**Kick-off: hand-cranked pasta machine**

Our kitchenware customers want to make fresh pasta at home without a motor. We need a hand-cranked machine that rolls dough into a sheet and cuts the sheet into noodles of two widths. Plan for 50,000 a year at a factory cost of no more than 25 euros, crank and table fixing included.

**Dough**
- Sheets at least 160 mm wide.
- Roller gap, with all play taken up, from 0.6 mm or less to 2.5 mm or more, in at least six repeatable settings. The two edges of a sheet may differ by 0.15 mm.
- Changing the setting takes no tool and less than 25 N. The setting must not drift while rolling.
- Wide noodles of 3.5 to 5 mm, narrow ones of 1.5 to 2.5 mm. They must fall free, with 70 mm of height below for a hand.

**Effort and hold**
- Stiff dough takes about 4 N m. The hand should then push with less than 50 N. The drive must survive 5 N m.
- The machine is used on kitchen tables and worktops 15 to 60 mm thick. It must not tip with 50 N at the handle in any direction.

**Size and mass**
- With crank and table fixing off: 280 mm wide, 210 mm deep, 160 mm high.
- Mass 2 kg, without the table fixing.

**Life and cleaning**
- An hour a week for ten years, with no oiling by the user.
- It is brushed clean and never washed. Flour is everywhere, so dough and lubricant must stay apart.
- Fingers must not be caught in the drive.
- Everything that touches dough must meet the European food-contact rules.

Processes and suppliers are open. Tell me plainly which targets you miss.

---

**What the hand and the dough ask for**

A 50 N hand and 4 N m need a crank of at least 80 mm radius. I take 99 mm, so the hand pushes with 4 / 0.099 = 40 N, and 50 N gives the 5 N m that the drive must survive.

The force that parts the smooth rollers is less certain. With 25 mm rollers and a pass that takes off 0.3 mm, dough touches each roller over √(12.5 × 0.3) = 1.9 mm. Its push then acts about 1 mm from the line between the axes, and 5 N m shared by two rollers means 5,000 / (2 × 1) = 2,500 N. I size for that until it is measured.

At the worst station and crank angle, 50 N at the grip has a lever of about 275 mm to the line of feet: 14 N m. A 2 kg machine standing on its own weight would need feet 700 mm out. It has to be clamped to the table.

**Three stations within 210 mm**

Cutters could sit in a separate head that hangs on the sheeter. That head needs its own side plates, covers and tie rods, and the cost target rules it out. I put three roller pairs in one frame: smooth rollers at the rear, 4 mm cutters in the middle, 2 mm cutters in front. One crank on the left plugs into any of three equal sockets, 14 mm deep, where the ends of a cross pin drive two slots.

The cutters are 17 mm across on 16 mm centres. At 25 mm, like the smooth rollers, each pair would be 16 mm longer, and the 187 mm depth would become 219 mm.

The frame stands on a leg under the sheeter only. The cutters overhang it, so noodles fall in front of the leg with about 80 mm free height. The sheet lands on a sloping deflector in the leg and slides out to the rear.

**A gap that stays parallel**

Two sliding bearing blocks with a screw each would set the gap, but the user would have to keep both ends equal. Instead the front roller turns on one spindle whose end journals lie 1.25 mm off the axis of its body. Turning it half a turn moves both ends together, from 2.9 to 0.4 mm. Bearing play adds 0.05 + 0.03 + 0.05 = 0.13 mm under dough.

A knob on the right turns the spindle by two flats. An index pin enters one of seven holes, 30° apart. A 3 mm pull frees it after 2.3 mm. The spring has a rate of 2.8 N/mm and is compressed 7 mm at full pull, which is 20 N.

The rollers' gears lie outside the right plate, away from dough, so the spindle needs support beyond them. A 1.5 mm steel brace gives it, placed by two turned spacers whose spigots fit both plate and brace. At 2,500 N the brace carries about 1,190 N, 13.75 mm from the middle of the nearest roller bush. That is 16.4 N m on a 9.94 mm bar, or 170 MPa. Tempered 420 stainless yields at 600 MPa.

**Gears whose centres move**

The centre distance runs from 25.4 to 27.9 mm. Standard 20° teeth, nine of module 2.8, would have a contact ratio of only 0.6 at the wide end, and would lose drive between teeth. A train of idlers would cure it with more gears and pivots. I use nine tall 10° teeth with 33.1 mm tips: (21.9 − 12.7) / 8.66 = 1.06. At the finest gap, tip and root still clear by 25.4 − 16.55 − 8.6 = 0.25 mm. Such a shape costs nothing extra in sintered steel.

**Rollers and cutters**

A solid rear roller would weigh 0.69 kg, and the front one must be hollow for its spindle anyway. A 304 tube of 25 mm outside and 22 mm bore weighs 0.16 kg, so I take the tube, ground outside, with turned plugs pressed in 0.06 mm tight. The price is stiffness: at 2,500 N each tube bows by 5 × 2,500 × 170³ / (384 × 193,000 × 7,680) = 0.1 mm. The same gear plug serves both rollers.

Cutters are turned from 420 bar, knurled, then grooved, so the lands keep square edges. Lands of one enter grooves of the other by 1 mm, with 0.1 mm beside each land. Stainless combs lift the noodles out of the grooves. A sprung 0.3 mm scraper peels the sheet from each smooth roller.

The rollers and cutters run in oil-filled sintered bronze, because nobody will oil them. A small acetal shield covers the clearance hole where the moving roller's hub passes the plate.

**Sheet metal at 50,000 a year**

This volume pays for press tools. The side plates are drawn from 1.2 mm steel, with a 6 mm rim for stiffness, and chromed, which is cheaper than stainless. Their holes are pierced after drawing, and the bearing seats reamed in a jig. Covers of 0.5 mm steel nest inside the rims and hide the gears. The four guards and the deflector are folded from 0.6 mm stainless strip in progressive dies and held only by end tabs, without screws. The knob is a zinc casting; grip and clamp wing are moulded PP. Standard screws, nuts, washers, clips, standoffs, feet, the printed warning labels and the spindle's two roller bushes are bought.

**Holding it to the table**

The clamp is a bent 12 mm rod whose arm slides into a tube through the leg, with an M8 screw below. I assume 600 N in the screw, which acts 38 mm inside the left feet and 42 mm ahead of the rear ones. It holds 600 × 0.038 = 23 N m or more, against 14 N m.

**Putting it together**

The right plate lies in a fixture. Rollers, meshed cutters, combs, scrapers, guards, rods and spacers stand on it. The left plate is lowered over them. Guard tabs are longest, then combs, then scrapers, so they enter in turn. Gears, clips and brace follow, then base and feet, clamp tube, covers, labels, knob, and last the crank and clamp.

**Check against the brief**

- Sheet width: met, 176 mm at the cutters.
- Gap: met at the wide end, not shown at the fine one: 0.53 to 3.03 mm with the bearings' play taken up, in seven settings. Play in the brace's spigots can raise the finest gap to 0.58 mm at the right end. The 0.02 mm left must cover the tolerances of rollers, eccentric and seats; I have yet to add these up, and move the spindle nearer if they take more. At 2,500 N the bow of the two tubes adds about 0.2 mm in the middle, so the thinnest sheet is to be tested, and the tubes thickened if it fails. The steps at each end are only 0.17 mm.
- Edges within 0.15 mm: to be tested. The spigots allow 0.025 mm at each fit, and at 2,500 N the spindle bends about 0.1 mm more at the right bush than at the left. That uses up the 0.15 mm, so the spindle must be thicker unless the force proves lower. The tubes' bow also thickens the middle of a hard-rolled sheet.
- Setting: met at 20 N, no tool; the pin locks it.
- Noodles: widths met, 4 and 2 mm within 0.1 mm, and height met, with about 80 mm below. Whether they always fall free is to be tested.
- Hand force: met, 40 N. Surviving 5 N m: to be tested, above all at the press fits and gear teeth.
- Tables: met, 12.3 to 72.3 mm. Tipping: met if the user reaches 600 N in the screw. Unclamped, the machine tips under a few newtons.
- Size: met, 249 × 187 × 140.5 mm.
- Mass: missed. It is about 3.3 kg, plus 0.3 kg for the clamp. The four solid cutters alone weigh about 1 kg. Boring them out can't cure it, as even weightless cutters would leave 3.3 − 1 = 2.3 kg, so I ask the buyer before release: is 3.3 kg acceptable?
- Ten years without oiling, dough kept from lubricant, and food contact: to be tested, as is whether the labels outlast the brushing. At 2,500 N each bush of the rear roller bears 1,250 / (14 × 3.5) = 26 MPa, against about 14 MPa for such bronze in motion. If dough really pushes that hard, they must be longer.
- Fingers and gears: met by the closed covers. The rollers can still be reached through the feed slots, but they stop when the hand on the crank does. That comes too late for a child who feeds dough while someone else cranks. Within 160 mm of height, a slot that takes thick dough also lets a child's finger reach the rollers. So two labels of printed stainless foil, which holds glue better than PP film, are glued to the guards between the three slots and warn in the language of each country: no child may feed dough or noodle sheets while someone else cranks. The instructions must say the same. A label keeps no finger out, so some of this risk remains, and stays open until the buyer says whether a feed guard may rise above 160 mm.
- Cost: not costed; quotes for all pieces must be added up against the 25 euros. The single frame, pressed and chromed sides, tabs in place of screws, and shared plugs, gears and combs serve it.

Two more points are open. The sheeter's contact ratio falls to about 1.0 at the widest gap under dough, so the front roller may run slightly unevenly there. A throw of 1.05 mm, with the spindle 0.2 mm nearer, would give 1.1 and still open to 2.5 mm. And only friction and the hand keep the crank in its socket, which needs a spring catch.

design.py (build123d, millimetres) builds the pieces and their assembly, and ends with product, the parts list, where each made piece names the folder of its shop programs. Its other words: bodies: what moves as one, the first standing still; joins: how the copies of a body hold; joints: a tree, each at 0 in the pose drawn; stops: copies that meet at the end of a range; couples: gears, screws, belts and cables; followers: pushed along until they touch; springs: their two ends; order: each copy with the way it comes from, and how far; show: about six seconds of the product at work; stands: false if it is held, hung or bolted down; mounted: what a wall, door or bench holds; comes_out: pulls right out; pushed: stays until it is moved on; bends: pressed aside as the other moves; yearly: how many are made in a year; spec: the ratings, loads, sizes and flows of such a product; tolerances: datums, sizes and fits that matter, by piece. Part 1 of 2:

FILE: design.py
"""Hand-cranked pasta machine: a sheeter and two pairs of cutters in one frame.

Pieces that run across the machine are built along their own Z; their X and Y are the machine's y and z.
Heights count from the top of the table to which it is clamped; spot() raises them by the clamp that hangs below.
"""
from collections import namedtuple
from math import acos, cos, degrees, radians, sin, tan

from build123d import *


Gear = namedtuple("Gear", "module teeth pressure tip root backlash seat width")
Strip = namedtuple("Strip", "corner legs tabs tab_width tab_length thickness radius")
UP, DOWN = (Align.CENTER, Align.CENTER, Align.MIN), (Align.CENTER, Align.CENTER, Align.MAX)


def toward(start, length, heading):
    return start[0] + length * cos(radians(heading)), start[1] + length * sin(radians(heading))


# Side housings; an outline is a list of corners (y, z, radius)
WIDTH = 180
PLATE_T, PLATE_R, RIM_H = 1.2, 1.2, 6
COVER_T, COVER_R, HOUSING_W, COVER_PLAY = 0.5, 1.5, 15.5, 0.3
COVER_INSET, COVER_RIM, TOP_Z = PLATE_T + COVER_PLAY, PLATE_T + PLATE_R, 140.5
LEG_Y, LEG_W, LEG_R = 34, 56, 6
FOOT_D, FOOT_H, FOOT_PLATE_T, BASE_T = 16, 5, 3, 0.8
BASE_Z = FOOT_H + FOOT_PLATE_T + BASE_T
HEAD = [(88.5, 132, 6), (65, TOP_Z, 6), (-79.5, TOP_Z, 8), (-100, 100, 8)]
LEG = [(LEG_Y - LEG_W / 2, 86, 16), (LEG_Y - LEG_W / 2, BASE_Z, LEG_R), (LEG_Y + LEG_W / 2, BASE_Z, LEG_R),
       (LEG_Y + LEG_W / 2, 58, 20), (88.5, 84, 10)]
SOLE_W, SOLE_L, SCREW_IN, NOTCH_W, NOTCH_TO = 14, 44, 8, 10, 12.5  # the rim runs out into a sole for the base screws
BASE_SCREWS = [LEG_Y - 14, LEG_Y + 14]
STANDOFFS, STANDOFF_D, STANDOFF_L = [(-41, 115), (LEG_Y, 62)], 4.2, HOUSING_W - COVER_T
M3_HOLE, M4_HOLE, M5_HOLE, COVER_ROOM = 3.4, 4.5, 5.3, 1.6

# Base
BASE_W, BASE_L, BASE_Y, BASE_CORNER, BASE_H, BASE_LIP, BASE_R = 226, 130, 26, 15, 7, 3.5, 1.6
FOOT_PLATE_W, FOOT_PLATE_L, FOOT_PLATE_R, FOOT_SPAN = 17, 117, 8, 100
FEET = [BASE_Y - FOOT_SPAN / 2, LEG_Y, BASE_Y + FOOT_SPAN / 2]
BASE_HOLES = [(side * (WIDTH / 2 + SCREW_IN), y - BASE_Y) for side in (-1, 1) for y in BASE_SCREWS]

# Bushes: bore and seat
FLANGE_T, FLANGE_LIP, BUSH_L, BUSH_PLAY, BUSH_TIGHT, FLOAT = 1, 1, 3.5, 0.1, 0.04, 0.25  # the chrome in a seat makes it 0.03 tighter
LARGE_BUSH, SMALL_BUSH, ROLLER_BUSH = (14, 17), (7, 10), (10, 12)
LARGE_JOURNAL, SMALL_JOURNAL = LARGE_BUSH[0] - BUSH_PLAY, SMALL_BUSH[0] - BUSH_PLAY
ROLL_END = WIDTH / 2 - FLANGE_T - FLOAT
STUB_X, CHAMFER = -WIDTH / 2 - 4, 0.5  # the left end of a plain journal

# Gears; they slide on, the sheeter's over two key slots and the cutters' over a flat
SHEETER_GEAR = Gear(2.8, 9, 10, 33.1, 17.2, 0.045, 12.5, 6)  # long undercut teeth: the contact ratio is 1.06 at the widest gap
CUTTER_GEAR = Gear(1, 16, 20, 18, 13.5, 0.08, SMALL_JOURNAL, 8)
GEAR_PLAY, UNDERCUT_ANGLE, GEAR_FLAT = 0.1, 0.4, 2.6
GEAR_X = WIDTH / 2 - FLANGE_T + BUSH_L + FLOAT
HUB_END, CUTTER_END = GEAR_X + SHEETER_GEAR.width, GEAR_X + CUTTER_GEAR.width + 2
E_CLIP_X, E_CLIP_GROOVE, E_CLIP_D, E_CLIP_T = GEAR_X + CUTTER_GEAR.width + 0.1, (5, 0.75), 11, 0.7  # DIN 6799 size 5

# Sheeter
ROLL_D, DRIVE = 25, (56, 113)
TUBE_BORE, PLUG_D, PLUG_L, PLUG_TIGHT = 22, 22.5, 10, 0.06
SWELL, SWELL_L = 0.05, 4  # the tube's ends are ground this much under size, and the plugs swell them to size
PLUG_SEAT, PLUG_X = PLUG_D + PLUG_TIGHT, ROLL_END - PLUG_L
MEAN_GAP, ECCENTRIC, SETTINGS, STEP = 1.65, 1.25, 7, 30  # gaps of 2.9 to 0.4, and 0.1 more when dough takes up the play
SWING = (SETTINGS - 1) * STEP
SPINDLE, THROW_ANGLE = (DRIVE[0] - ROLL_D - MEAN_GAP, DRIVE[1]), 180
MOVING = toward(SPINDLE, ECCENTRIC, THROW_ANGLE)
SPINDLE_D, SPINDLE_FLATS, HUB_BORE, HUB_HOLE, SHIELD_D = ROLLER_BUSH[0] - 0.06, 5.4, 10.3, 17.5, 22
ROLLER_BUSH_TO = GEAR_X - 1.5  # the right-hand bush lies deep in the hub, close to the brace
BRACE_X, BRACE_T, BRACE_BORE = HUB_END + 2 * FLOAT, 1.5, SMALL_BUSH[0]
BRACE_OUTLINE = [(84.5, 127), (29, 135.5), (0, 134), (1, 121), (27, 101), (84.5, 112)]

# Cutters: the rear one of each pair takes the crank
CUTTER_D, CUTTER_ROOT, CUTTER_Z, CUT_W, SHEAR_PLAY = 17, 12, 119.5, 176, 0.05
WIDE_CUT, NARROW_CUT, WIDE_Y, NARROW_Y = 4, 2, -19.5, -63
CUTTER_SPACING = CUTTER_GEAR.module * CUTTER_GEAR.teeth
DRIVING = [(y + CUTTER_SPACING / 2, CUTTER_Z) for y in (WIDE_Y, NARROW_Y)]
DRIVEN = [(y - CUTTER_SPACING / 2, CUTTER_Z) for y in (WIDE_Y, NARROW_Y)]

# Sockets for the 8 mm crank, the same at all three stations
SOCKET_X, SOCKET_D, SOCKET_L, KEY_SLOT_W, KEY_SLOT_L, SOCKET_HOLE = -104.5, 8.2, 14, 3.5, 6, 16

# Tie rods; the first two carry the brace
RODS = [(77.5, 120), (8, 127), (-41, 128), (-84.5, 112.5)]
ROD_D, ROD_THREAD, ROD_FROM, ROD_TO, ROD_THREAD_L = 4.5, 5, -96, 104.5, 16  # clear of the covers with either nut flush
SPACER_D, SPACER_WALL = 8, 1.3
SHORT_SPACER_D, SHORT_SPACER_L = 9, BRACE_X - WIDTH / 2 - PLATE_T
SPIGOT_D, SPIGOT_L = BRACE_BORE - 0.05, 1  # the short spacers dowel the brace to the right plate
BRACE_WASHER_D, BRACE_WASHER_T = 10, 1  # ISO 7089 M5, which seats each nut over its dowel hole

# Knob, measured outward from the cover
KNOB_X = WIDTH / 2 + HOUSING_W
NECK_R, NECK_L, KNOB_R, CONE_L, KNOB_L, KNOB_EDGE, KNOB_WALL, DRAFT = 19, 8.5, 22, 13.5, 25, 1.8, 2, 1
INDEX_R, INDEX_FLOOR, INDEX_SLOT, LUG_D, PULL, RELEASE = 13.5, 3.5, (5.3, 4.7), 4.5, 3, 0.7
HUB_R, HUB_L, WELL_R, WELL_FLOOR, KNOB_PLAY = 5.5, 12, 7.8, 0.5, 0.2
TICK_ANGLE, MARK_D, MARK_R = 2.5, 1.5, 21  # ticks in place of numbers, read against a mark on the cover
CAP_D, CAP_PROUD, CAP_CROWN, CAP_R = 39, 1, 4, 0.8
CAP_H, CAP_T, CAP_TIGHT, PRY_W = 3, 0.4, 0.09, 4
SPRING_D, SPRING_WIRE, SPRING_COILS, SPRING_FREE = 14.6, 1.2, 3, 16.5
SPRING_X, WASHER_X, WASHER_T = KNOB_X + WELL_FLOOR + KNOB_WALL, KNOB_X + HUB_L + PULL, 1.2
STUD_D, STUD_L, RELIEF_D, RELIEF_L = 5, 8, 3.8, 1.6
SPINDLE_FROM, SPINDLE_END = FLOAT - ROLL_END, BRACE_X  # the spring holds this shoulder against the brace
FLATS_X, FLATS_R = KNOB_X - 0.5, 4
PIN_D, PIN_COLLAR_D, PIN_COLLAR_L, PIN_HOLE, PIN_SINK = 4.5, 8, 3.7, 4.6, 6.3
PIN = (SPINDLE[0], SPINDLE[1] + INDEX_R)
PIN_L = KNOB_X + INDEX_FLOOR + PULL - RELEASE - BRACE_X

# Crank and grip
CRANK_D, CRANK_R, CRANK_BEND, CRANK_BEND_R, CRANK_NECK, CRANK_ANGLE = 8, 99, 67, 16, 33, 185.5
CRANK_X = SOCKET_X + SOCKET_L
CRANK_ELBOW = CRANK_NECK + CRANK_R / tan(radians(CRANK_BEND))
KEY_D, KEY_L, KEY_AT = 3, 14, 10
GRIP_AT, GRIP_L, NOSE_R, NOSE_L, GRIP_R, TAIL_R, GRIP_DRAFT = 103, 72, 9.7, 24, 12.3, 10.8, 0.6
BAND_R, BAND_L, FLUTES, FLUTE_R, FLUTE_DEPTH, RECESS_R, RECESS_L = 13.4, 39, 10, 9, 0.9, 6, 3
GRIP_BORE, WEB_L, CLIP_D, CLIP_H = 8.3, 3, 15.3, 1.3
END_R, END_L, END_T, END_WALL = 9.3, 8, 2, 1.5
CRANK_L = GRIP_AT + GRIP_L - 0.3

# Table clamp, for tops of 12 to 72; its arm lies in a tube that bears on both side plates
PORT, PORT_TUBE_D, PORT_WALL, PORT_PLAY, COVER_PORT_D = (LEG_Y, 24), 15, 1.2, 0.2, 13.5
PORT_TUBE_L = 2 * (KNOB_X - COVER_T - 2 * FLOAT)
CLAMP_D, CLAMP_X, CLAMP_THROAT, CLAMP_TIP, CLAMP_H, CLAMP_BEND_R = 12, -60, 67, 12, 105, 20
ARM_Z = PORT[1] - (PORT_TUBE_D - 2 * PORT_WALL - CLAMP_D) / 2
SCREW_D, SCREW_PITCH, SCREW_L, SCREW_FLATS, SCREW_HEAD = 8, 1.25, 75, 12, 5
PAD_D, PAD_T, PAD_HOLE, PAD_SINK, TIP_D, TIP_PLAY = 24, 3, 5.3, 8.3, 5, 0.2
WING_W, WING_H, WING_T, WING_R, WING_HUB_R, WING_COVER = 50, 18, 4, 6, 9.5, 3
TABLE_T, TABLE_MOST = 20, CLAMP_H - ARM_Z - CLAMP_D / 2 - PAD_T
TABLE_LEAST, TABLE_Z = TABLE_MOST + CLAMP_D + WING_COVER - SCREW_L, TABLE_T + PAD_T + SCREW_L + WING_H

# Folded strips: first corner, legs as (length, heading), tabs as (leg, distance from its start), tab width and length, thickness, bend radius
# The tabs are pointed, and enter the left plate in turn: guards, combs, scrapers
STRIP_W, GUARD_Z = WIDTH - 2 * FLOAT, 138
TAB_SLOT, TAB_POINT, GUARD_SHEET = (4.2, 1.5), 1.1, (3.9, 4.6, 0.6, 0.8)  # tabs, thickness and bend radius
REAR_GUARD = Strip((64, GUARD_Z), [(13, 52), (23.5, -19), (26, -90), (10, -160)], [(0, 5), (3, 6)], *GUARD_SHEET)
MIDDLE_GUARD = Strip((22, GUARD_Z), [(12.5, 128), (27.5, 180), (10, 237)], [(0, 5.5), (2, 6.5)], *GUARD_SHEET)
CUTTER_GUARD = Strip((-33, GUARD_Z), [(10, 123), (17.5, 180), (10, 237)], [(0, 3.5), (2, 6.5)], *GUARD_SHEET)
FRONT_GUARD = Strip((-80, GUARD_Z), [(12.5, 145), (31, 243), (9.5, 333)], [(0, 3), (2, 6.5)], *GUARD_SHEET)
DEFLECTOR = Strip((14, 40), [(28, 90), (15, 45), (62, -38)], [(0, 12), (2, 28)], *GUARD_SHEET)
LABEL_L, LABEL_W, LABEL_R, LABEL_T = 130, 12, 2, 0.2  # the warning, on the flat tops of the two guards between the slots

# Combs and scrapers are drawn about the axis of their roller, with the nip toward -X
COMB_T, COMB_TOUCH, COMB_L, FINGER_L, FINGER_PLAY, FINGER_EDGE, FINGER_BEVEL = 1, 215, 14.5, 7.5, 0.15, 0.1, 20
COMB_REACH = CUTTER_ROOT / 2 + FINGER_PLAY
COMB_TIP = toward((0, 0), COMB_REACH + COMB_T / 2, COMB_TOUCH)
COMB = Strip(toward(COMB_TIP, COMB_L, COMB_TOUCH + 90), [(COMB_L, COMB_TOUCH + 90), (9.5, COMB_TOUCH + 160)], [(0, 10.5), (1, 6.5)], 3.65, 3.6, COMB_T, 1)
SCRAPER_T, SCRAPER_TOUCH, SCRAPER_L, SCRAPER_SLOPE, SCRAPER_SET = 0.3, 264, 24, -22, 0.9  # its edge is drawn SCRAPER_SET into the roller
SCRAPER_TIP = toward(toward((0, 0), ROLL_D / 2 - SCRAPER_SET, SCRAPER_TOUCH), SCRAPER_T / 2, SCRAPER_SLOPE - 90)
SCRAPER = Strip(toward(SCRAPER_TIP, SCRAPER_L, SCRAPER_SLOPE), [(SCRAPER_L, SCRAPER_SLOPE), (15, -112), (10, -180)],
                [(1, 4.5), (1, 11), (2, 7)], 4.05, 2.6, SCRAPER_T, 1.2)  # no tab holds the leaf, which bends over its whole length
SCRAPER_GAPS = [(-WIDTH / 2, FLOAT - ROLL_END), (ROLL_END - FLOAT, WIDTH / 2)]  # its edge ends within the roller


def corners(strip):
    """The middle line of a folded strip."""
    length, heading = strip.legs[0]
    points = [toward(strip.corner, -length, heading)]
    for leg in strip.legs:
        points.append(toward(points[-1], *leg))
    return points


def tabs(strip, axis=(0, 0), way=1):
    """Where the end tabs of a strip lie; way -1 turns the strip end for end."""
    legs, points = strip.legs, corners(strip)
    spots = [(toward(points[leg], along, legs[leg][1]), legs[leg][1]) for leg, along in strip.tabs]
    return [Location((axis[0] + way * y, axis[1] + z), way * heading) for (y, z), heading in spots]


def folded(strip, gaps=()):
    """gaps: (from, to) of the notches in its first edge."""
    thickness, points = strip.thickness, corners(strip)
    with BuildPart() as part:
        with BuildSketch():
            with Locations(*tabs(strip)):
                Rectangle(strip.tab_width, thickness)
        extrude(amount=WIDTH / 2 + strip.tab_length, both=True)
        chamfer(part.edges().sort_by(SortBy.LENGTH)[:4 * len(strip.tabs)], TAB_POINT)
        with BuildSketch():
            with BuildLine():
                FilletPolyline(*points, radius=strip.radius + thickness / 2)
            trace(line_width=thickness)
        extrude(amount=STRIP_W / 2, both=True)
        if gaps:
            with BuildSketch(Plane(points[0], x_dir=(0, 0, 1), z_dir=toward((0, 0), 1, strip.legs[0][1] - 90))):
                for start, end in gaps:
                    with Locations(((start + end) / 2, 0)):
                        Rectangle(end - start, 2 * FINGER_L)
            extrude(amount=thickness, both=True, mode=Mode.SUBTRACT)
    return part.part


def turned(*profile):
    """A round body along Z from its half section (r, z)."""
    with BuildPart() as part:
        with BuildSketch(Plane.XZ):
            Polygon(*profile, align=None)
        revolve(axis=Axis.Z)
    return part.part


def side_outline():
    with BuildSketch() as outline:
        with BuildLine():
            FilletPolyline(*[c[:2] for c in HEAD + LEG], radius=[c[2] for c in HEAD + LEG], close=True)
        make_face()
    return outline.sketch


def drawn(outline, inset, floor, rim, radius):
    """The solid that one face of a drawn pan encloses."""
    with BuildPart() as form:
        with BuildSketch(Plane.XY.offset(floor)):
            add(outline)
            if inset:
                offset(amount=-inset)
        extrude(amount=rim - floor)
        fillet(form.edges().filter_by_position(Axis.Z, floor, floor), radius)
    return form.part


def pan(outline, inset, floor, rim, thickness, radius):
    inner = floor + (thickness if rim > floor else -thickness)
    with BuildPart() as part:
        add(drawn(outline, inset, floor, rim, radius + thickness))
        add(drawn(outline, inset + thickness, inner, rim, radius), mode=Mode.SUBTRACT)
    return part.part


def plate_seats(side):
    """(y, z) and diameter of the reamed holes in the left (-1) or right (1) plate."""
    seats = [(DRIVE, LARGE_BUSH[1]), *[(at, SMALL_BUSH[1]) for at in DRIVEN]]
    if side < 0:
        return seats + [(at, LARGE_BUSH[1]) for at in DRIVING] + [(SPINDLE, SMALL_BUSH[1])]
    return seats + [(at, SMALL_BUSH[1]) for at in DRIVING] + [(at, BRACE_BORE) for at in RODS[:2]]


def plate_holes(side):
    """The same for the holes that stay as pierced."""
    holes = [(PORT, PORT_TUBE_D + PORT_PLAY), *[(at, STANDOFF_D) for at in STANDOFFS], *[(at, M5_HOLE) for at in RODS[2:]]]
    return holes + ([(at, M5_HOLE) for at in RODS[:2]] if side < 0 else [(SPINDLE, HUB_HOLE)])


def plate_slots():
    fixed = [(strip,) for strip in (REAR_GUARD, MIDDLE_GUARD, CUTTER_GUARD, FRONT_GUARD, DEFLECTOR)]
    strippers = [(SCRAPER, DRIVE), (SCRAPER, MOVING, -1), *[(COMB, at) for at in DRIVING], *[(COMB, at, -1) for at in DRIVEN]]
    return [tab for strip in fixed + strippers for tab in tabs(*strip)]


def side_plate(side):
    with BuildPart() as plate:
        add(pan(side_outline(), 0, 0, side * RIM_H, PLATE_T, PLATE_R))
        with BuildSketch(Plane.XZ.offset(-BASE_Z)):
            with Locations((LEG_Y, side * (RIM_H + SOLE_W) / 2)):
                Rectangle(SOLE_L, SOLE_W - RIM_H)
        extrude(amount=-PLATE_T)
        with BuildSketch(Plane.XZ.offset(-BASE_Z)):
            with Locations(*[(y, side * SCREW_IN) for y in BASE_SCREWS]):
                Circle(M4_HOLE / 2)
        extrude(amount=-PLATE_T, mode=Mode.SUBTRACT)
        with BuildSketch():
            for at, diameter in plate_seats(side) + plate_holes(side):
                with Locations(at):
                    Circle(diameter / 2)
            with Locations(*plate_slots()):
                SlotOverall(*TAB_SLOT)
        extrude(amount=side * PLATE_T, mode=Mode.SUBTRACT)
    return plate.part


def make_left_plate():
    return side_plate(-1)


def make_right_plate():
    return side_plate(1)


def cover_holes(side):
    holes = [(at, M3_HOLE) for at in STANDOFFS]
    if side < 0:
        return holes + [(at, SOCKET_HOLE) for at in [DRIVE, *DRIVING]] + [(PORT, COVER_PORT_D)]
    return holes + [(SPINDLE, SMALL_JOURNAL + COVER_ROOM), (PIN, PIN_D + COVER_ROOM), (toward(SPINDLE, MARK_R, 90), MARK_D)]


def side_cover(side):
    with BuildPart() as cover:
        add(pan(side_outline(), COVER_INSET, side * HOUSING_W, side * COVER_RIM, COVER_T, COVER_R))
        with BuildSketch(Plane.XY.offset(side * HOUSING_W)):
            for at, diameter in cover_holes(side):
                with Locations(at):
                    Circle(diameter / 2)
        extrude(amount=-side * COVER_T, mode=Mode.SUBTRACT)
        with BuildSketch(Plane.XZ.offset(-BASE_Z)):  # notches that pass the base nuts
            with Locations(*[(y, 0) for y in BASE_SCREWS]):
                RectangleRounded(NOTCH_W, 2 * NOTCH_TO, 2)
        extrude(amount=-LEG_R, mode=Mode.SUBTRACT)
    return cover.part


def make_left_cover():
    return side_cover(-1)


def make_right_cover():
    return side_cover(1)


def base_form(inset, spread=0):
    """The solid under the top (inset 0) or the underside (inset BASE_T) of the base; the top lies at z = 0."""
    lip_z, step = BASE_T - BASE_H - inset, BASE_LIP + inset
    with BuildPart() as form:
        with BuildSketch(Plane.XY.offset(lip_z)):
            RectangleRounded(BASE_W - 2 * step, BASE_L - 2 * step, BASE_CORNER - step)
        extrude(amount=BASE_H - BASE_T)
        foot_edges = form.edges().filter_by_position(Axis.Z, lip_z, lip_z)
        with BuildSketch(Plane.XY.offset(lip_z)):
            RectangleRounded(BASE_W + 2 * spread, BASE_L + 2 * spread, BASE_CORNER + spread)
        extrude(amount=-BASE_H)
        fillet([e for e in form.edges() if any((e.center() - f.center()).length < 1e-4 for f in foot_edges)], BASE_R + inset)
        fillet(form.edges().group_by(Axis.Z)[-1], BASE_R + BASE_T - inset)
    return form.part


def make_base():
    with BuildPart() as base:
        add(base_form(0))
        add(base_form(BASE_T, 1), mode=Mode.SUBTRACT)
        with Locations(*BASE_HOLES):
            Hole(M4_HOLE / 2)
    return base.part


def make_foot_plate():
    with BuildPart() as plate:
        with BuildSketch():
            RectangleRounded(FOOT_PLATE_W, FOOT_PLATE_L, FOOT_PLATE_R)
            with Locations(*[(0, y - BASE_Y) for y in BASE_SCREWS]):
                Circle(M4_HOLE / 2, mode=Mode.SUBTRACT)
        extrude(amount=FOOT_PLATE_T)
    return plate.part


def make_rear_guard():
    return folded(REAR_GUARD)


def make_middle_guard():
    return folded(MIDDLE_GUARD)


def make_cutter_guard():
    return folded(CUTTER_GUARD)


def make_front_guard():
    return folded(FRONT_GUARD)


def make_deflector():
    return folded(DEFLECTOR)


def make_scraper():  # a fixed leaf, which the moving roller bends up to 1.3 further at the middle settings
    return folded(SCRAPER, SCRAPER_GAPS)


def lanes(cut, first):
    """The middle of every second noodle, beginning with the first (0) or the second (1) from the left."""
    return [(k + 0.5) * cut - CUT_W / 2 for k in range(first, round(CUT_W / cut), 2)]


def comb_gaps(cut):
    """(from, to) of the gaps between a comb's fingers."""
    finger = cut / 2 - FINGER_PLAY
    edges = [-WIDTH / 2, *[z + way * finger for z in lanes(cut, 1) for way in (-1, 1)], WIDTH / 2]
    return list(zip(edges[::2], edges[1::2]))


def comb(cut):
    with BuildPart() as part:
        add(folded(COMB, comb_gaps(cut)))
        with BuildSketch():  # the bevel that lifts the noodles out of the grooves
            with Locations(Location(toward((0, 0), COMB_REACH + FINGER_EDGE, COMB_TOUCH), COMB_TOUCH)):
                Polygon((0, 0), (COMB_T, 0), (COMB_T, COMB_T / tan(radians(FINGER_BEVEL))), align=None)
        extrude(amount=WIDTH / 2, both=True, mode=Mode.SUBTRACT)
    return part.part

def make_wide_comb():
    return comb(WIDE_CUT)


def make_narrow_comb():
    return comb(NARROW_CUT)


def key_slots(end, align):
    """What a saw cut across the end of a shaft takes out."""
    with BuildPart() as room:
        with Locations((0, 0, end)):
            Box(KEY_SLOT_W, CUTTER_D, KEY_SLOT_L, align=align)
    return room.part

def socket():
    """What the crank's socket takes out of a journal: a bore and two key slots."""
    with BuildPart() as room:
        with Locations((0, 0, SOCKET_X)):
            Cylinder(SOCKET_D / 2, SOCKET_L, align=UP)
            Cone(SOCKET_D / 2 + CHAMFER, SOCKET_D / 2, CHAMFER, align=UP)
        add(key_slots(SOCKET_X, UP))
    return room.part


def journal(diameter, end, way):
    """The half section of a chamfered shaft end; way 1 is the right-hand end."""
    return [(diameter / 2, end - way * CHAMFER), (diameter / 2 - CHAMFER, end), (0, end)][::way]


def cutter(cut, driving):
    """The grooves are cut after knurling, so the lands shear with clean, square edges against those of the other cutter."""
    diameter, end = (LARGE_JOURNAL, SOCKET_X) if driving else (SMALL_JOURNAL, STUB_X)
    lands, (groove_d, groove_w) = lanes(cut, 0 if driving else 1), E_CLIP_GROOVE
    with BuildPart() as roller:
        with BuildSketch(Plane.XZ):
            Polygon(*journal(diameter, end, -1), (diameter / 2, -ROLL_END), (CUTTER_ROOT / 2, -ROLL_END),
                    (CUTTER_ROOT / 2, ROLL_END), (SMALL_JOURNAL / 2, ROLL_END), *journal(SMALL_JOURNAL, CUTTER_END, 1), align=None)
            with Locations(*[(CUTTER_D / 4, z) for z in lands]):
                Rectangle(CUTTER_D / 2, cut - 2 * SHEAR_PLAY)
            with Locations((CUTTER_D / 4, (-1 if driving else 1) * (ROLL_END - cut / 2))):
                Rectangle(CUTTER_D / 2, cut)
            with Locations((groove_d / 2, E_CLIP_X)):  # for the clip that keeps the gear
                Rectangle(groove_d, groove_w, align=Align.MIN, mode=Mode.SUBTRACT)
        revolve(axis=Axis.Z)
        with Locations((GEAR_FLAT + CUTTER_D / 2, 0, GEAR_X)):  # the flat that drives the gear
            Box(CUTTER_D, CUTTER_D, CUTTER_END - GEAR_X, align=UP, mode=Mode.SUBTRACT)
        if driving:
            add(socket(), mode=Mode.SUBTRACT)
    return roller.part


def make_wide_driving_cutter():
    return cutter(WIDE_CUT, True)


def make_wide_driven_cutter():
    return cutter(WIDE_CUT, False)


def make_narrow_driving_cutter():
    return cutter(NARROW_CUT, True)


def make_narrow_driven_cutter():
    return cutter(NARROW_CUT, False)


def make_roller_tube():
    r, end_r = ROLL_D / 2, (ROLL_D - SWELL) / 2
    half = [(r, PLUG_X - SWELL_L), (end_r, PLUG_X), (end_r, ROLL_END), (PLUG_D / 2, ROLL_END), (PLUG_D / 2, PLUG_X), (TUBE_BORE / 2, PLUG_X)]
    return turned(*half, *[(x, -z) for x, z in half[::-1]])


def make_socket_plug():
    with BuildPart() as plug:
        add(turned(*journal(LARGE_JOURNAL, SOCKET_X, -1), (LARGE_JOURNAL / 2, -ROLL_END), (PLUG_SEAT / 2, -ROLL_END), *journal(PLUG_SEAT, -PLUG_X, 1)))
        add(socket(), mode=Mode.SUBTRACT)
    return plug.part


def make_gear_plug():
    with BuildPart() as plug:
        add(turned(*journal(PLUG_SEAT, PLUG_X, -1), (PLUG_SEAT / 2, ROLL_END), (LARGE_JOURNAL / 2, ROLL_END), (LARGE_JOURNAL / 2, GEAR_X),
                   (SHEETER_GEAR.seat / 2, GEAR_X), *journal(SHEETER_GEAR.seat, HUB_END, 1)))
        Cylinder(HUB_BORE / 2, HUB_END, align=UP, mode=Mode.SUBTRACT)
        Cylinder(ROLLER_BUSH[1] / 2, ROLLER_BUSH_TO, align=UP, mode=Mode.SUBTRACT)
        add(key_slots(HUB_END, DOWN), mode=Mode.SUBTRACT)
    return plug.part


def make_idle_plug():
    with BuildPart() as plug:
        add(turned((0, -ROLL_END), (PLUG_SEAT / 2, -ROLL_END), *journal(PLUG_SEAT, -PLUG_X, 1)))
        Hole(ROLLER_BUSH[1] / 2, ROLL_END)
    return plug.part


def make_hub_shield():  # rides on the moving roller's hub, and keeps dough from the gears
    return sleeve(SHIELD_D, LARGE_JOURNAL + 0.3, FLANGE_T)


def make_spindle():
    with BuildPart() as spindle:
        add(turned(*journal(SMALL_JOURNAL, STUB_X, -1), (SMALL_JOURNAL / 2, WASHER_X), (RELIEF_D / 2, WASHER_X),
                   (RELIEF_D / 2, WASHER_X + RELIEF_L), (STUD_D / 2, WASHER_X + RELIEF_L), *journal(STUD_D, WASHER_X + STUD_L, 1)))
        with Locations((ECCENTRIC, 0, SPINDLE_FROM)):
            Cylinder(SPINDLE_D / 2, SPINDLE_END - SPINDLE_FROM, align=UP)
        with BuildSketch(Plane.YZ):  # flats that the knob slides on
            with Locations(*[(way * (SPINDLE_FLATS / 2 + FLATS_R), WASHER_X) for way in (-1, 1)]):
                SlotCenterToCenter(2 * (WASHER_X - FLATS_X), 2 * FLATS_R, rotation=90)
        extrude(amount=SMALL_JOURNAL, both=True, mode=Mode.SUBTRACT)
    return spindle.part


def arcs(points):
    """A curve through the points, as the chain of arcs that its die is cut to."""
    with BuildLine() as curve:
        for k in range(0, len(points) - 1, 2):
            ThreePointArc(*points[k:k + 3])
    return curve.edges()


def involute_teeth(gear):
    """Teeth with radial flanks below the base circle, as a sketch."""
    base, tip = gear.module * gear.teeth / 2 * cos(radians(gear.pressure)), gear.tip / 2

    def involute(angle):
        return degrees(tan(angle) - angle)

    def half_tooth(r):
        return (90 - degrees(gear.backlash / gear.module)) / gear.teeth + involute(radians(gear.pressure)) - involute(acos(base / r))

    flank = [toward((0, 0), r, half_tooth(r)) for r in [base + (tip - base) * (k / 6) ** 2 for k in range(7)]]
    with BuildSketch() as tooth:
        with BuildLine():
            Line((0, 0), flank[0])
            add(arcs(flank))
            RadiusArc(flank[-1], (tip, 0), tip)
            mirror(about=Plane.XZ)
        make_face()
    with BuildSketch() as teeth:
        with PolarLocations(0, gear.teeth):
            add(tooth.sketch)
    return teeth.sketch


def undercut(gear):
    """The room that a tooth tip of the other gear sweeps at the finest gap."""
    centres = ROLL_D + MEAN_GAP - ECCENTRIC
    path = [toward(toward((0, 0), centres, turn - UNDERCUT_ANGLE), gear.root / 2 - centres, 2 * turn - UNDERCUT_ANGLE) for turn in (2, 5, 9, 14, 19, 25, 32)]
    with BuildSketch() as room:
        with BuildLine():
            add(arcs(path))
            Line(path[-1], (path[-1][0], 0))
            mirror(about=Plane.XZ)
            ThreePointArc(path[0], (gear.root / 2, 0), (path[0][0], -path[0][1]))
        make_face()
    return room.sketch


def make_sheeter_gear():
    gear = SHEETER_GEAR
    with BuildPart() as wheel:
        with BuildSketch():
            Circle(gear.root / 2 + gear.module)
            add(involute_teeth(gear))
            with PolarLocations(0, gear.teeth, 180 / gear.teeth):
                add(undercut(gear), mode=Mode.SUBTRACT)
            Circle((gear.seat + GEAR_PLAY) / 2, mode=Mode.SUBTRACT)
            Rectangle(KEY_SLOT_W - 2 * GEAR_PLAY, gear.seat + 1)  # two keys
            Circle(HUB_BORE / 2, mode=Mode.SUBTRACT)
        extrude(amount=gear.width)
    return wheel.part


def make_cutter_gear():
    gear = CUTTER_GEAR
    with BuildPart() as wheel:
        with BuildSketch() as section:
            Circle(gear.root / 2)
            add(involute_teeth(gear))
            fillet([v for v in section.vertices() if abs(Vector(v).length - gear.root / 2) < 1e-4 and abs(v.Y) > 1e-4], 0.3 * gear.module)
        extrude(amount=gear.width)
        with BuildSketch():
            Circle((gear.seat + GEAR_PLAY) / 2)
            split(bisect_by=Plane.YZ.offset(GEAR_FLAT + GEAR_PLAY / 2), keep=Keep.BOTTOM)
        extrude(amount=gear.width, mode=Mode.SUBTRACT)
    return wheel.part


def bush(bore, seat):
    """Filled with food-grade oil and pressed into the plate; the flange is shut in between plate and roller."""
    r, flange, end = (seat + BUSH_TIGHT) / 2, seat / 2 + FLANGE_LIP, BUSH_L - FLANGE_T
    return turned((bore / 2, -FLANGE_T), (flange, -FLANGE_T), (flange, 0), (r, 0), (r, end - 0.2), (r - 0.2, end - 0.2), (r - 0.4, end), (bore / 2, end))


def make_large_bush():
    return bush(*LARGE_BUSH)


def make_small_bush():
    return bush(*SMALL_BUSH)


def make_tie_rod():
    with BuildPart() as rod:
        with Locations((0, 0, ROD_FROM)):
            Cylinder(ROD_D / 2, ROD_TO - ROD_FROM, align=UP)
        with Locations((0, 0, ROD_FROM), (0, 0, ROD_TO - ROD_THREAD_L)):
            Cylinder(ROD_THREAD / 2, ROD_THREAD_L, align=UP)
    return rod.part


def sleeve(outside, bore, length):
    with BuildPart() as part:
        Cylinder(outside / 2, length, align=UP)
        Hole(bore / 2)
    return part.part


def make_long_spacer():
    return sleeve(SPACER_D, SPACER_D - 2 * SPACER_WALL, WIDTH)


def make_short_spacer():
    with BuildPart() as spacer:
        Cylinder(SHORT_SPACER_D / 2, SHORT_SPACER_L)
        Cylinder(SPIGOT_D / 2, SHORT_SPACER_L + 2 * SPIGOT_L)
        Hole(M5_HOLE / 2)
    return spacer.part


def make_brace():
    with BuildPart() as brace:
        with BuildSketch():
            with BuildLine():
                FilletPolyline(*BRACE_OUTLINE, radius=5, close=True)
            make_face()
        extrude(amount=BRACE_T)
        with Locations(SPINDLE, *RODS[:2]):
            Hole(BRACE_BORE / 2)
        with Locations(Location(PIN, (180, 0, 0))):
            CounterSinkHole(PIN_HOLE / 2, PIN_SINK / 2, counter_sink_angle=90)
    return brace.part


def index_pin(*tail):
    collar = BRACE_T + PIN_COLLAR_L
    return turned(*tail, (PIN_D / 2, BRACE_T), (PIN_COLLAR_D / 2, BRACE_T), (PIN_COLLAR_D / 2, collar), (PIN_D / 2, collar), *journal(PIN_D, PIN_L, 1))


def make_index_pin():  # its tail is riveted flush into the brace
    return index_pin((0, 0), (PIN_SINK / 2, 0), (PIN_D / 2, (PIN_SINK - PIN_D) / 2))


def pry_notch():  # in the knob's rim, underneath, to lever the cap out
    with BuildPart() as room:
        with BuildSketch(Plane.XY.offset(KNOB_L)):
            with Locations((0, CAP_D / 2)):
                Rectangle(PRY_W, 2 * PRY_W)
        extrude(amount=-CAP_H - 1, taper=5 * DRAFT)
    return room.part


def make_knob():
    slope, inside = tan(radians(DRAFT)), NECK_R - KNOB_WALL
    seat_z, face_r = KNOB_L - CAP_H, KNOB_R - slope * (KNOB_L - CONE_L)
    floor_z, well_z = INDEX_FLOOR + KNOB_WALL, WELL_FLOOR + KNOB_WALL
    angles = [90 - THROW_ANGLE - k * STEP for k in range(SETTINGS)]
    lug_off = degrees((PIN_D + LUG_D + 0.4) / 2 / INDEX_R)
    with BuildPart() as knob:
        with BuildSketch(Plane.XZ) as section:
            Polygon((0, WELL_FLOOR), (WELL_R + KNOB_WALL, WELL_FLOOR), (WELL_R + KNOB_WALL + 0.2, INDEX_FLOOR), (inside - 0.1, INDEX_FLOOR), (inside + 0.1, 0),
                    (NECK_R - slope * NECK_L, 0), (NECK_R, NECK_L), (KNOB_R, CONE_L), (face_r, KNOB_L), (CAP_D / 2, KNOB_L), (CAP_D / 2, seat_z),
                    (CAP_D / 2 - CAP_T, seat_z), (CAP_D / 2 - CAP_T - 0.3, CONE_L), (inside, NECK_L + 1), (inside - 0.2, floor_z), (WELL_R + 0.2, floor_z),
                    (WELL_R, well_z), (HUB_R + 0.3, well_z), (HUB_R, HUB_L), (0, HUB_L), align=None)
            fillet(section.vertices().group_by(Axis.Y)[-1].sort_by(Axis.X)[-1], KNOB_EDGE)
            fillet([v for v in section.vertices() if min(abs(v.Y - z) for z in (well_z, INDEX_FLOOR, floor_z)) < 1e-4], 0.4)
        revolve(axis=Axis.Z)
        with BuildSketch(Plane.XY.offset(HUB_L / 2)):  # slides on the spindle's flats
            Circle((SMALL_JOURNAL + KNOB_PLAY) / 2)
            Rectangle(2 * HUB_R, SPINDLE_FLATS + KNOB_PLAY, mode=Mode.INTERSECT)
        extrude(amount=HUB_L / 2, both=True, taper=-DRAFT, mode=Mode.SUBTRACT)
        with BuildSketch():  # index holes, radial slots that hold the pin only sideways
            with PolarLocations(INDEX_R, SETTINGS, angles[-1], SWING, endpoint=True):
                SlotOverall(*INDEX_SLOT)
        extrude(amount=floor_z, mode=Mode.SUBTRACT)
        with Locations(*[(*toward((0, 0), INDEX_R, a), WELL_FLOOR) for a in (angles[0] + lug_off, angles[-1] - lug_off)]):  # end stops
            Cone(LUG_D / 2 - 0.1, LUG_D / 2, INDEX_FLOOR - WELL_FLOOR, align=UP)
        for angle in angles:  # a tick for each setting
            with BuildSketch(Plane.XZ.rotated((0, 0, angle - TICK_ANGLE / 2))):
                Polygon((NECK_R + 0.2, NECK_L), (NECK_R + 0.2, NECK_L + 1), (KNOB_R - 0.7, CONE_L - 0.5), (KNOB_R, CONE_L - 0.5), (KNOB_R, NECK_L), align=None)
            revolve(axis=Axis.Z, revolution_arc=TICK_ANGLE, mode=Mode.SUBTRACT)
        add(pry_notch(), mode=Mode.SUBTRACT)
    return knob.part


def cap_form(inset, rim):
    """The solid under the outside (inset 0) or the inside (inset CAP_T) of the domed cap; the knob's face lies at z = 0."""
    r = (CAP_D + CAP_TIGHT) / 2
    dome = (r * r + CAP_CROWN ** 2) / (2 * CAP_CROWN)
    with BuildPart() as form:
        with BuildSketch(Plane.XZ) as section:
            with Locations((0, CAP_PROUD + CAP_CROWN - dome)):
                Circle(dome - inset)
            with Locations((0, rim)):
                Rectangle(r - inset, dome, align=Align.MIN, mode=Mode.INTERSECT)
            fillet(section.vertices().group_by(Axis.X)[-1].sort_by(Axis.Y)[-1], CAP_R + CAP_T - inset)
        revolve(axis=Axis.Z)
    return form.part


def make_knob_cap():
    with BuildPart() as cap:
        add(cap_form(0, -CAP_H))
        add(cap_form(CAP_T, -CAP_H), mode=Mode.SUBTRACT)
    return cap.part


def make_knob_spring():
    return sleeve(SPRING_D, SPRING_D - 2 * SPRING_WIRE, WASHER_X - SPRING_X)


def make_crank():
    with BuildPart() as crank:
        with BuildLine(Plane.XZ):
            FilletPolyline((0, 0), (0, -CRANK_NECK), (CRANK_R, -CRANK_ELBOW), (CRANK_R, -CRANK_L), radius=CRANK_BEND_R)
        with BuildSketch():
            Circle(CRANK_D / 2)
        sweep()
        chamfer(crank.faces().filter_by(Plane.XY).edges(), CHAMFER)
        with Locations((0, 0, -KEY_AT)):  # for the cross pin, along the neutral axis of the hand's bending
            Cylinder(KEY_D / 2, KEY_L, rotation=(0, 90, 0), mode=Mode.SUBTRACT)
    return crank.part


def make_grip():
    """The nose lies at z = 0 and the tail toward -Z."""
    slope, band_end, web_z = tan(radians(GRIP_DRAFT)), NOSE_L + BAND_L, RECESS_L + WEB_L
    with BuildPart() as grip:
        with BuildSketch(Plane.XZ) as section:
            Polygon((RECESS_R + 0.2, 0), (NOSE_R, 0), (GRIP_R, -NOSE_L), (GRIP_R - slope * BAND_L, -band_end), (TAIL_R, -GRIP_L), (0, -GRIP_L),
                    (0, -RECESS_L), (RECESS_R, -RECESS_L), align=None)
            fillet(section.vertices().group_by(Axis.Y)[-1].sort_by(Axis.X)[-1], 1.5)
            fillet(section.vertices().filter_by_position(Axis.Y, -RECESS_L, -RECESS_L).sort_by(Axis.X)[-1], 0.8)
        revolve(axis=Axis.Z)
        for z in (NOSE_L, band_end):
            shrink = slope * (z - NOSE_L)
            with BuildSketch(Plane.XY.offset(-z)):
                Circle(BAND_R - shrink)
                with PolarLocations(BAND_R - FLUTE_DEPTH + FLUTE_R, FLUTES, start_angle=180 / FLUTES):
                    Circle(FLUTE_R + shrink, mode=Mode.SUBTRACT)
        loft()
        add(turned((0, 0), (GRIP_BORE / 2, 0), (GRIP_BORE / 2, -web_z), (CLIP_D / 2 + 0.3, -web_z), (CLIP_D / 2 + 0.6, -web_z - 0.3),
                   (END_R - slope * (GRIP_L - NOSE_L), -NOSE_L), (END_R, -GRIP_L), (0, -GRIP_L)), mode=Mode.SUBTRACT)  # hollow
    return grip.part


def make_grip_end():
    """Ultrasonically welded into the grip's tail, where it is the second bearing on the crank."""
    taper, bore = END_L * tan(radians(GRIP_DRAFT)), GRIP_BORE / 2
    with BuildPart() as end:
        with BuildSketch(Plane.XZ) as section:
            Polygon((0, -END_T), (TAIL_R - 0.2, -END_T), (TAIL_R, 0), (END_R, 0), (END_R - taper, END_L), (END_R - END_WALL + taper, END_L),
                    (END_R - END_WALL, 0), (bore + END_WALL, 0), (bore + END_WALL - taper, END_L), (bore + taper, END_L), (bore, 0), (0, 0), align=None)
            fillet(section.vertices().group_by(Axis.Y)[0].sort_by(Axis.X)[-1], 1.5)
            fillet([v for v in section.vertices() if abs(v.Y) < 1e-4 and 0 < v.X < END_R - 1], 0.4)
        revolve(axis=Axis.Z)
    return end.part


def make_clamp_tube():  # shut in between the covers
    return sleeve(PORT_TUBE_D, PORT_TUBE_D - 2 * PORT_WALL, PORT_TUBE_L)


def make_clamp_frame():
    """The screw's axis is Z, and the upper arm lies at z = 0."""
    with BuildPart() as frame:
        with BuildLine(Plane.XZ):
            FilletPolyline((CLAMP_TIP, 0), (-CLAMP_THROAT, 0), (-CLAMP_THROAT, -CLAMP_H), (CLAMP_TIP, -CLAMP_H), radius=CLAMP_BEND_R)
        with BuildSketch(Plane.YZ.offset(CLAMP_TIP)):
            Circle(CLAMP_D / 2)
        sweep()
        chamfer(frame.faces().filter_by(Plane.YZ).edges(), 2 * CHAMFER)
        with Locations((0, 0, -CLAMP_H)):
            Cylinder(SCREW_D / 2, 2 * CLAMP_D, mode=Mode.SUBTRACT)
    return frame.part


def clamp_screw(*tip):
    """The shoulder that bears the pad lies at z = 0."""
    with BuildPart() as screw:
        add(turned(*tip, (TIP_D / 2, 0), (SCREW_D / 2, 0), (SCREW_D / 2, -SCREW_L), (0, -SCREW_L)))
        with BuildSketch(Plane.XY.offset(-SCREW_L)):
            RegularPolygon(SCREW_FLATS / 2, 6, major_radius=False)
        extrude(amount=-SCREW_HEAD)
    return screw.part


def make_clamp_screw():  # its tip is riveted loosely into the pad
    top, flare = PAD_T - TIP_PLAY, (PAD_SINK - PAD_HOLE) / 2 - 2 * TIP_PLAY
    return clamp_screw((0, top), (TIP_D / 2 + flare, top), (TIP_D / 2, top - flare))


def make_clamp_pad():
    with BuildPart() as pad:
        Cylinder(PAD_D / 2, PAD_T, align=UP)
        with Locations((0, 0, PAD_T)):
            CounterSinkHole(PAD_HOLE / 2, PAD_SINK / 2, counter_sink_angle=90)
    return pad.part


def make_clamp_wing():  # moulded over the screw's head
    top, bottom = WING_COVER - SCREW_L, -SCREW_L - SCREW_HEAD - WING_COVER
    with BuildPart() as wing:
        with BuildSketch(Plane.XZ):
            with Locations((0, -SCREW_L - WING_H / 2)):
                RectangleRounded(WING_W, WING_H, WING_R)
        extrude(amount=WING_T / 2, both=True, taper=3 * DRAFT)
        add(turned((0, top + 0.3), (WING_HUB_R, top - 0.4), (WING_HUB_R, bottom + 0.7), (0, bottom)))
        add(make_clamp_screw(), mode=Mode.SUBTRACT)
    return wing.part


# Bought parts
def make_nut(thread, flats, height, collar=0):
    with BuildPart() as nut:
        with BuildSketch():
            RegularPolygon(flats / 2, 6, major_radius=False)
        extrude(amount=height)
        if collar:
            Cylinder(flats / 2 - 0.3, height + collar, align=UP)
        Hole(thread / 2)
    return nut.part


def make_screw(thread, length, head, height):
    with BuildPart() as screw:
        Cylinder(head / 2, height, align=UP)
        fillet(screw.edges().sort_by(Axis.Z)[-1], height / 2)
        Cylinder(thread / 2, length, align=DOWN)
        with Locations((0, 0, height)):
            for turn in (0, 90):
                Box(0.8 * thread, 0.2 * thread, height / 2, rotation=(0, 0, turn), align=DOWN, mode=Mode.SUBTRACT)
    return screw.part


def make_foot():
    return turned((0, 0), (FOOT_D / 2, 0), (0.42 * FOOT_D, -FOOT_H), (0, -FOOT_H))

def make_warning_label():
    with BuildPart() as label:
        with BuildSketch():
            RectangleRounded(LABEL_L, LABEL_W, LABEL_R)
        extrude(amount=LABEL_T)
    return label.part


def make_e_clip():
    with BuildPart() as clip:
        add(sleeve(E_CLIP_D, E_CLIP_GROOVE[0], E_CLIP_T))
        with Locations((0, E_CLIP_D / 2)):
            Box(0.82 * E_CLIP_GROOVE[0], E_CLIP_D, E_CLIP_T, align=UP, mode=Mode.SUBTRACT)
    return clip.part

def make_push_on_washer():
    return turned((CLIP_D / 2, 0), (CLIP_D / 2 - 2, 0), (CRANK_D / 2, 0.3 - CLIP_H), (CRANK_D / 2, -CLIP_H), (CLIP_D / 2 - 2, -0.3), (CLIP_D / 2, -0.3))


def spot(x, y, z):
    return x, y, TABLE_Z + z


def across(x, at=(0, 0), turn=0, way=1):
    """Places a piece with its Z along the machine's +x (way 1) or -x, turned about it."""
    return Location(spot(x, *at)) * Plane.YZ.location * Rot(0, 0, turn) * Rot(0, 90 - 90 * way, 0)


def copies(name, *numbers):
    """Names of copies: 1 to n for one number, or from the first to the second."""
    first, last = (1, *numbers)[-2:]
    return [f"{name}-{k}" for k in range(first, last + 1)]


def hinge(name, on, moves, at, **more):
    return {"name": name, "type": "hinge", "on": on, "moves": moves, "at": spot(0, *at), "axis": [1, 0, 0], **more}


def put(way, travel, *names):
    return {"put": list(names), "from": way, "travel": travel}


def made(material, finish, **more):
    return {"material": material, "finish": finish, **more}


def plug_seats(diameter, band, *sides):
    """The tolerance of a plug's seat at the left (-1) or right (1) end of a roller."""
    return {"features": [{"at": [diameter / 2, 0, side * (PLUG_X + PLUG_L / 2)], "size": band, "ra": 0.8} for side in sides]}


GRIP_AXIS = toward(DRIVE, CRANK_R, CRANK_ANGLE)
GRIP_X = CRANK_X - GRIP_AT
LEFT, RIGHT, ABOVE, BELOW, FRONT = [-1, 0, 0], [1, 0, 0], [0, 0, 1], [0, 0, -1], [0, -1, 0]
SIZES = ("Wide", "Narrow")
CUTTERS = [f"{size} {role} cutter" for role in ("driving", "driven") for size in SIZES]
IN_LEFT_PLATE = [*copies("Large bush", 3), *copies("Small bush", 3), *copies("Standoff", 2)]
IN_RIGHT_PLATE = ["Large bush-4", *copies("Small bush", 4, 7), *copies("Standoff", 3, 4)]
PAD_AT = spot(CLAMP_X, PORT[0], -TABLE_T - PAD_T)
SCREW_RANGE = [360 * (TABLE_T - top) / SCREW_PITCH for top in (TABLE_MOST, TABLE_LEAST)]
MADE = {
    **dict.fromkeys(["Left plate", "Right plate", "Left cover", "Right cover", "Base", "Knob cap"], made("steel DC01", "chrome")),
    **dict.fromkeys(["Rear guard", "Middle guard", "Cutter guard", "Front guard"], made("stainless steel 430", "polished stainless steel")),
    **dict.fromkeys(["Deflector", "Wide comb", "Narrow comb"], made("stainless steel 430", "stainless steel")),
    **dict.fromkeys(["Roller tube", "Long spacer", "Short spacer", "Clamp tube"], made("stainless steel 304", "stainless steel")),
    # Cutters, plugs and spindle stay as their bar is sold, tempered to 600 MPa yield (1.4021 +QT800), which is hard enough for dough; named by the plain grade
    **dict.fromkeys(CUTTERS, made("stainless steel 420", "stainless steel")),
    **dict.fromkeys(["Socket plug", "Gear plug", "Idle plug"], made("stainless steel 420", "stainless steel")),
    "Spindle": made("stainless steel 420", "stainless steel", threads=[{"male": True, "d": STUD_D, "pitch": 0.8, "from": [0, 0, WASHER_X + RELIEF_L], "to": [0, 0, WASHER_X + STUD_L]}]),
    **dict.fromkeys(["Sheeter gear", "Cutter gear"], made("sintered steel", "steel")),
    **dict.fromkeys(["Large bush", "Small bush"], made("sintered bronze", "bronze")),
    **dict.fromkeys(["Brace", "Foot plate", "Clamp pad"], made("structural steel S355", "zinc steel")),
    **dict.fromkeys(["Grip", "Grip end", "Clamp wing"], made("PP", "#f86c0c plastic")),
    "Hub shield": made("acetal (POM)", "white plastic"),
    "Scraper": made("stainless spring steel 301", "stainless steel", flexible=True),
    "Tie rod": made("cold-heading steel C10C", "zinc steel"),
    "Index pin": made("cold-heading steel C10C", "zinc steel", set=True),
    "Knob": made("zinc", "chrome"),
    "Knob spring": made("spring steel", "steel"),
    "Crank": made("steel C45", "zinc steel"),
    "Clamp frame": made("steel C45", "zinc steel", threads=[{"male": False, "d": SCREW_D, "pitch": SCREW_PITCH,
                                                             "from": [0, 0, -CLAMP_H - CLAMP_D / 2], "to": [0, 0, CLAMP_D / 2 - CLAMP_H]}]),
    "Clamp screw": made("cold-heading steel C10C", "zinc steel", set=True,
                        threads=[{"male": True, "d": SCREW_D, "pitch": SCREW_PITCH, "from": [0, 0, 0], "to": [0, 0, WING_COVER - SCREW_L]}]),
}

product = {
    "name": "Hand-cranked pasta machine",
    "yearly": 50000,
    "pieces": {
        **{name: {"folder": name.lower().replace(" ", "_"), **piece} for name, piece in MADE.items()},
        "Rod nut": {"bought": "ISO4032 M5"},
        "Brace nut": {"bought": "ISO4035 M5"},
        "Brace washer": {"bought": "ISO7089 M5"},
        "Gear clip": {"bought": "DIN6799 5"},
        "Roller bush": {"bought": "sintered bronze bush 10 x 12 x 10, with food-grade oil", "material": "sintered bronze", "finish": "bronze"},
        "Base screw": {"bought": "ISO7045 M4x12"},
        "Base nut": {"bought": "ISO10511 M4"},
        "Cover screw": {"bought": "ISO7045 M3x6"},
        "Standoff": {"bought": "STANDOFF M3x15", "material": "stainless steel 303", "finish": "stainless steel"},
        "Foot": {"bought": "FOOT 16x5"},
        "Lock nut": {"bought": "ISO7040 M5"},
        "Knob washer": {"bought": "large washer DIN 9021, 5.3 x 15 x 1.2", "material": "mild steel S235", "finish": "zinc steel"},
        "Cross pin": {"bought": "spring pin ISO 8752, 3 x 14", "material": "spring steel", "finish": "steel"},
        "Push-on washer": {"bought": "push-on retaining clip for an 8 mm shaft", "material": "spring steel", "finish": "blackened steel"},
        "Warning label": {"bought": "printed stainless foil label 130 x 12 x 0.2, ink and glue for food contact: No child may feed dough or noodle sheets while someone else cranks",
                          "material": "stainless steel 304", "finish": "stainless steel"},
    },
    "bodies": {
        "frame": ["Base-1"],
        "drive roller": ["Roller tube-1", "Socket plug-1", "Gear plug-1", "Sheeter gear-1"],
        "moving roller": ["Roller tube-2", "Idle plug-1", "Gear plug-2", "Sheeter gear-2", *copies("Roller bush", 2), "Hub shield-1"],
        "spindle": ["Spindle-1", "Knob washer-1", "Lock nut-1", "Knob spring-1"],
        "knob": ["Knob-1", "Knob cap-1"],
        "crank": ["Crank-1", "Cross pin-1", "Push-on washer-1"],
        "grip": ["Grip-1", "Grip end-1"],
        "wide driving cutter": ["Wide driving cutter-1", "Cutter gear-1", "Gear clip-1"],
        "narrow driving cutter": ["Narrow driving cutter-1", "Cutter gear-2", "Gear clip-2"],
        "wide driven cutter": ["Wide driven cutter-1", "Cutter gear-3", "Gear clip-3"],
        "narrow driven cutter": ["Narrow driven cutter-1", "Cutter gear-4", "Gear clip-4"],
        "clamp": ["Clamp frame-1"],
        "clamp screw": ["Clamp screw-1", "Clamp wing-1"],
        "clamp pad": ["Clamp pad-1"],
    },
    "joins": [
        *[[name, "Left plate-1", "press"] for name in IN_LEFT_PLATE],
        *[[name, "Right plate-1", "press"] for name in IN_RIGHT_PLATE],
        *[[name, f"Foot plate-{k // len(FEET) + 1}", "glue"] for k, name in enumerate(copies("Foot", 2 * len(FEET)))],
        ["Warning label-1", "Middle guard-1", "glue"], ["Warning label-2", "Cutter guard-1", "glue"],
        ["Socket plug-1", "Roller tube-1", "press"], ["Gear plug-1", "Roller tube-1", "press"],
        ["Idle plug-1", "Roller tube-2", "press"], ["Gear plug-2", "Roller tube-2", "press"],
        ["Roller bush-1", "Idle plug-1", "press"], ["Roller bush-2", "Gear plug-2", "press"],
        *[[f"Gear clip-{k + 1}", f"{name}-1", "snap"] for k, name in enumerate(CUTTERS)],
        ["Clamp wing-1", "Clamp screw-1", "overmould"],
        ["Index pin-1", "Brace-1", "stake"], ["Knob cap-1", "Knob-1", "press"],
        ["Cross pin-1", "Crank-1", "press"], ["Push-on washer-1", "Crank-1", "clamp"], ["Grip end-1", "Grip-1", "weld"],
    ],
    "joints": [
        hinge("crank", "frame", "drive roller", DRIVE, holds_by="hand"),
        {"name": "plug", "type": "slide", "on": "drive roller", "moves": "crank", "at": spot(CRANK_X, *DRIVE), "axis": LEFT, "range": [0, 20], "comes_out": True},
        {**hinge("grip", "crank", "grip", GRIP_AXIS), "at": spot(GRIP_X, *GRIP_AXIS)},
        hinge("gap", "frame", "spindle", SPINDLE, range=[0, SWING], after={"pull": PULL}, holds_by=["Knob-1", "Index pin-1"]),
        {"name": "pull", "type": "slide", "on": "spindle", "moves": "knob", "at": spot(KNOB_X, *SPINDLE), "axis": RIGHT, "range": [0, PULL]},
        hinge("moving roller", "spindle", "moving roller", MOVING),
        hinge("wide", "frame", "wide driving cutter", DRIVING[0]),
        hinge("narrow", "frame", "narrow driving cutter", DRIVING[1]),
        hinge("wide mate", "frame", "wide driven cutter", DRIVEN[0]),
        hinge("narrow mate", "frame", "narrow driven cutter", DRIVEN[1]),
        {"name": "clamp", "type": "slide", "on": "frame", "moves": "clamp", "at": spot(CLAMP_X, PORT[0], ARM_Z), "axis": LEFT, "range": [0, 70], "comes_out": True},
        {"name": "clamp screw", "type": "screw", "on": "clamp", "moves": "clamp screw", "at": PAD_AT, "axis": ABOVE, "pitch": SCREW_PITCH,
         "range": SCREW_RANGE},
        {"name": "clamp pad", "type": "hinge", "on": "clamp screw", "moves": "clamp pad", "at": PAD_AT, "axis": ABOVE},
    ],
    "stops": [
        {"joint": "pull", "at": 0, "between": ["Knob-1", "Right cover-1"]},
        {"joint": "pull", "at": PULL, "between": ["Knob-1", "Knob washer-1"]},
        {"joint": "gap", "at": 0, "between": ["Knob-1", "Index pin-1"]},
        {"joint": "gap", "at": SWING, "between": ["Knob-1", "Index pin-1"]},
        {"joint": "plug", "at": 0, "between": ["Crank-1", "Socket plug-1"]},
        {"joint": "clamp screw", "at": SCREW_RANGE[0], "between": ["Clamp pad-1", "Clamp frame-1"]},
        {"joint": "clamp screw", "at": SCREW_RANGE[1], "between": ["Clamp wing-1", "Clamp frame-1"]},
    ],
    "couples": [
        {"follows": "wide mate", "drive": "wide", "ratio": -1, "between": ["Cutter gear-3", "Cutter gear-1"]},
        {"follows": "narrow mate", "drive": "narrow", "ratio": -1, "between": ["Cutter gear-4", "Cutter gear-2"]},
    ],
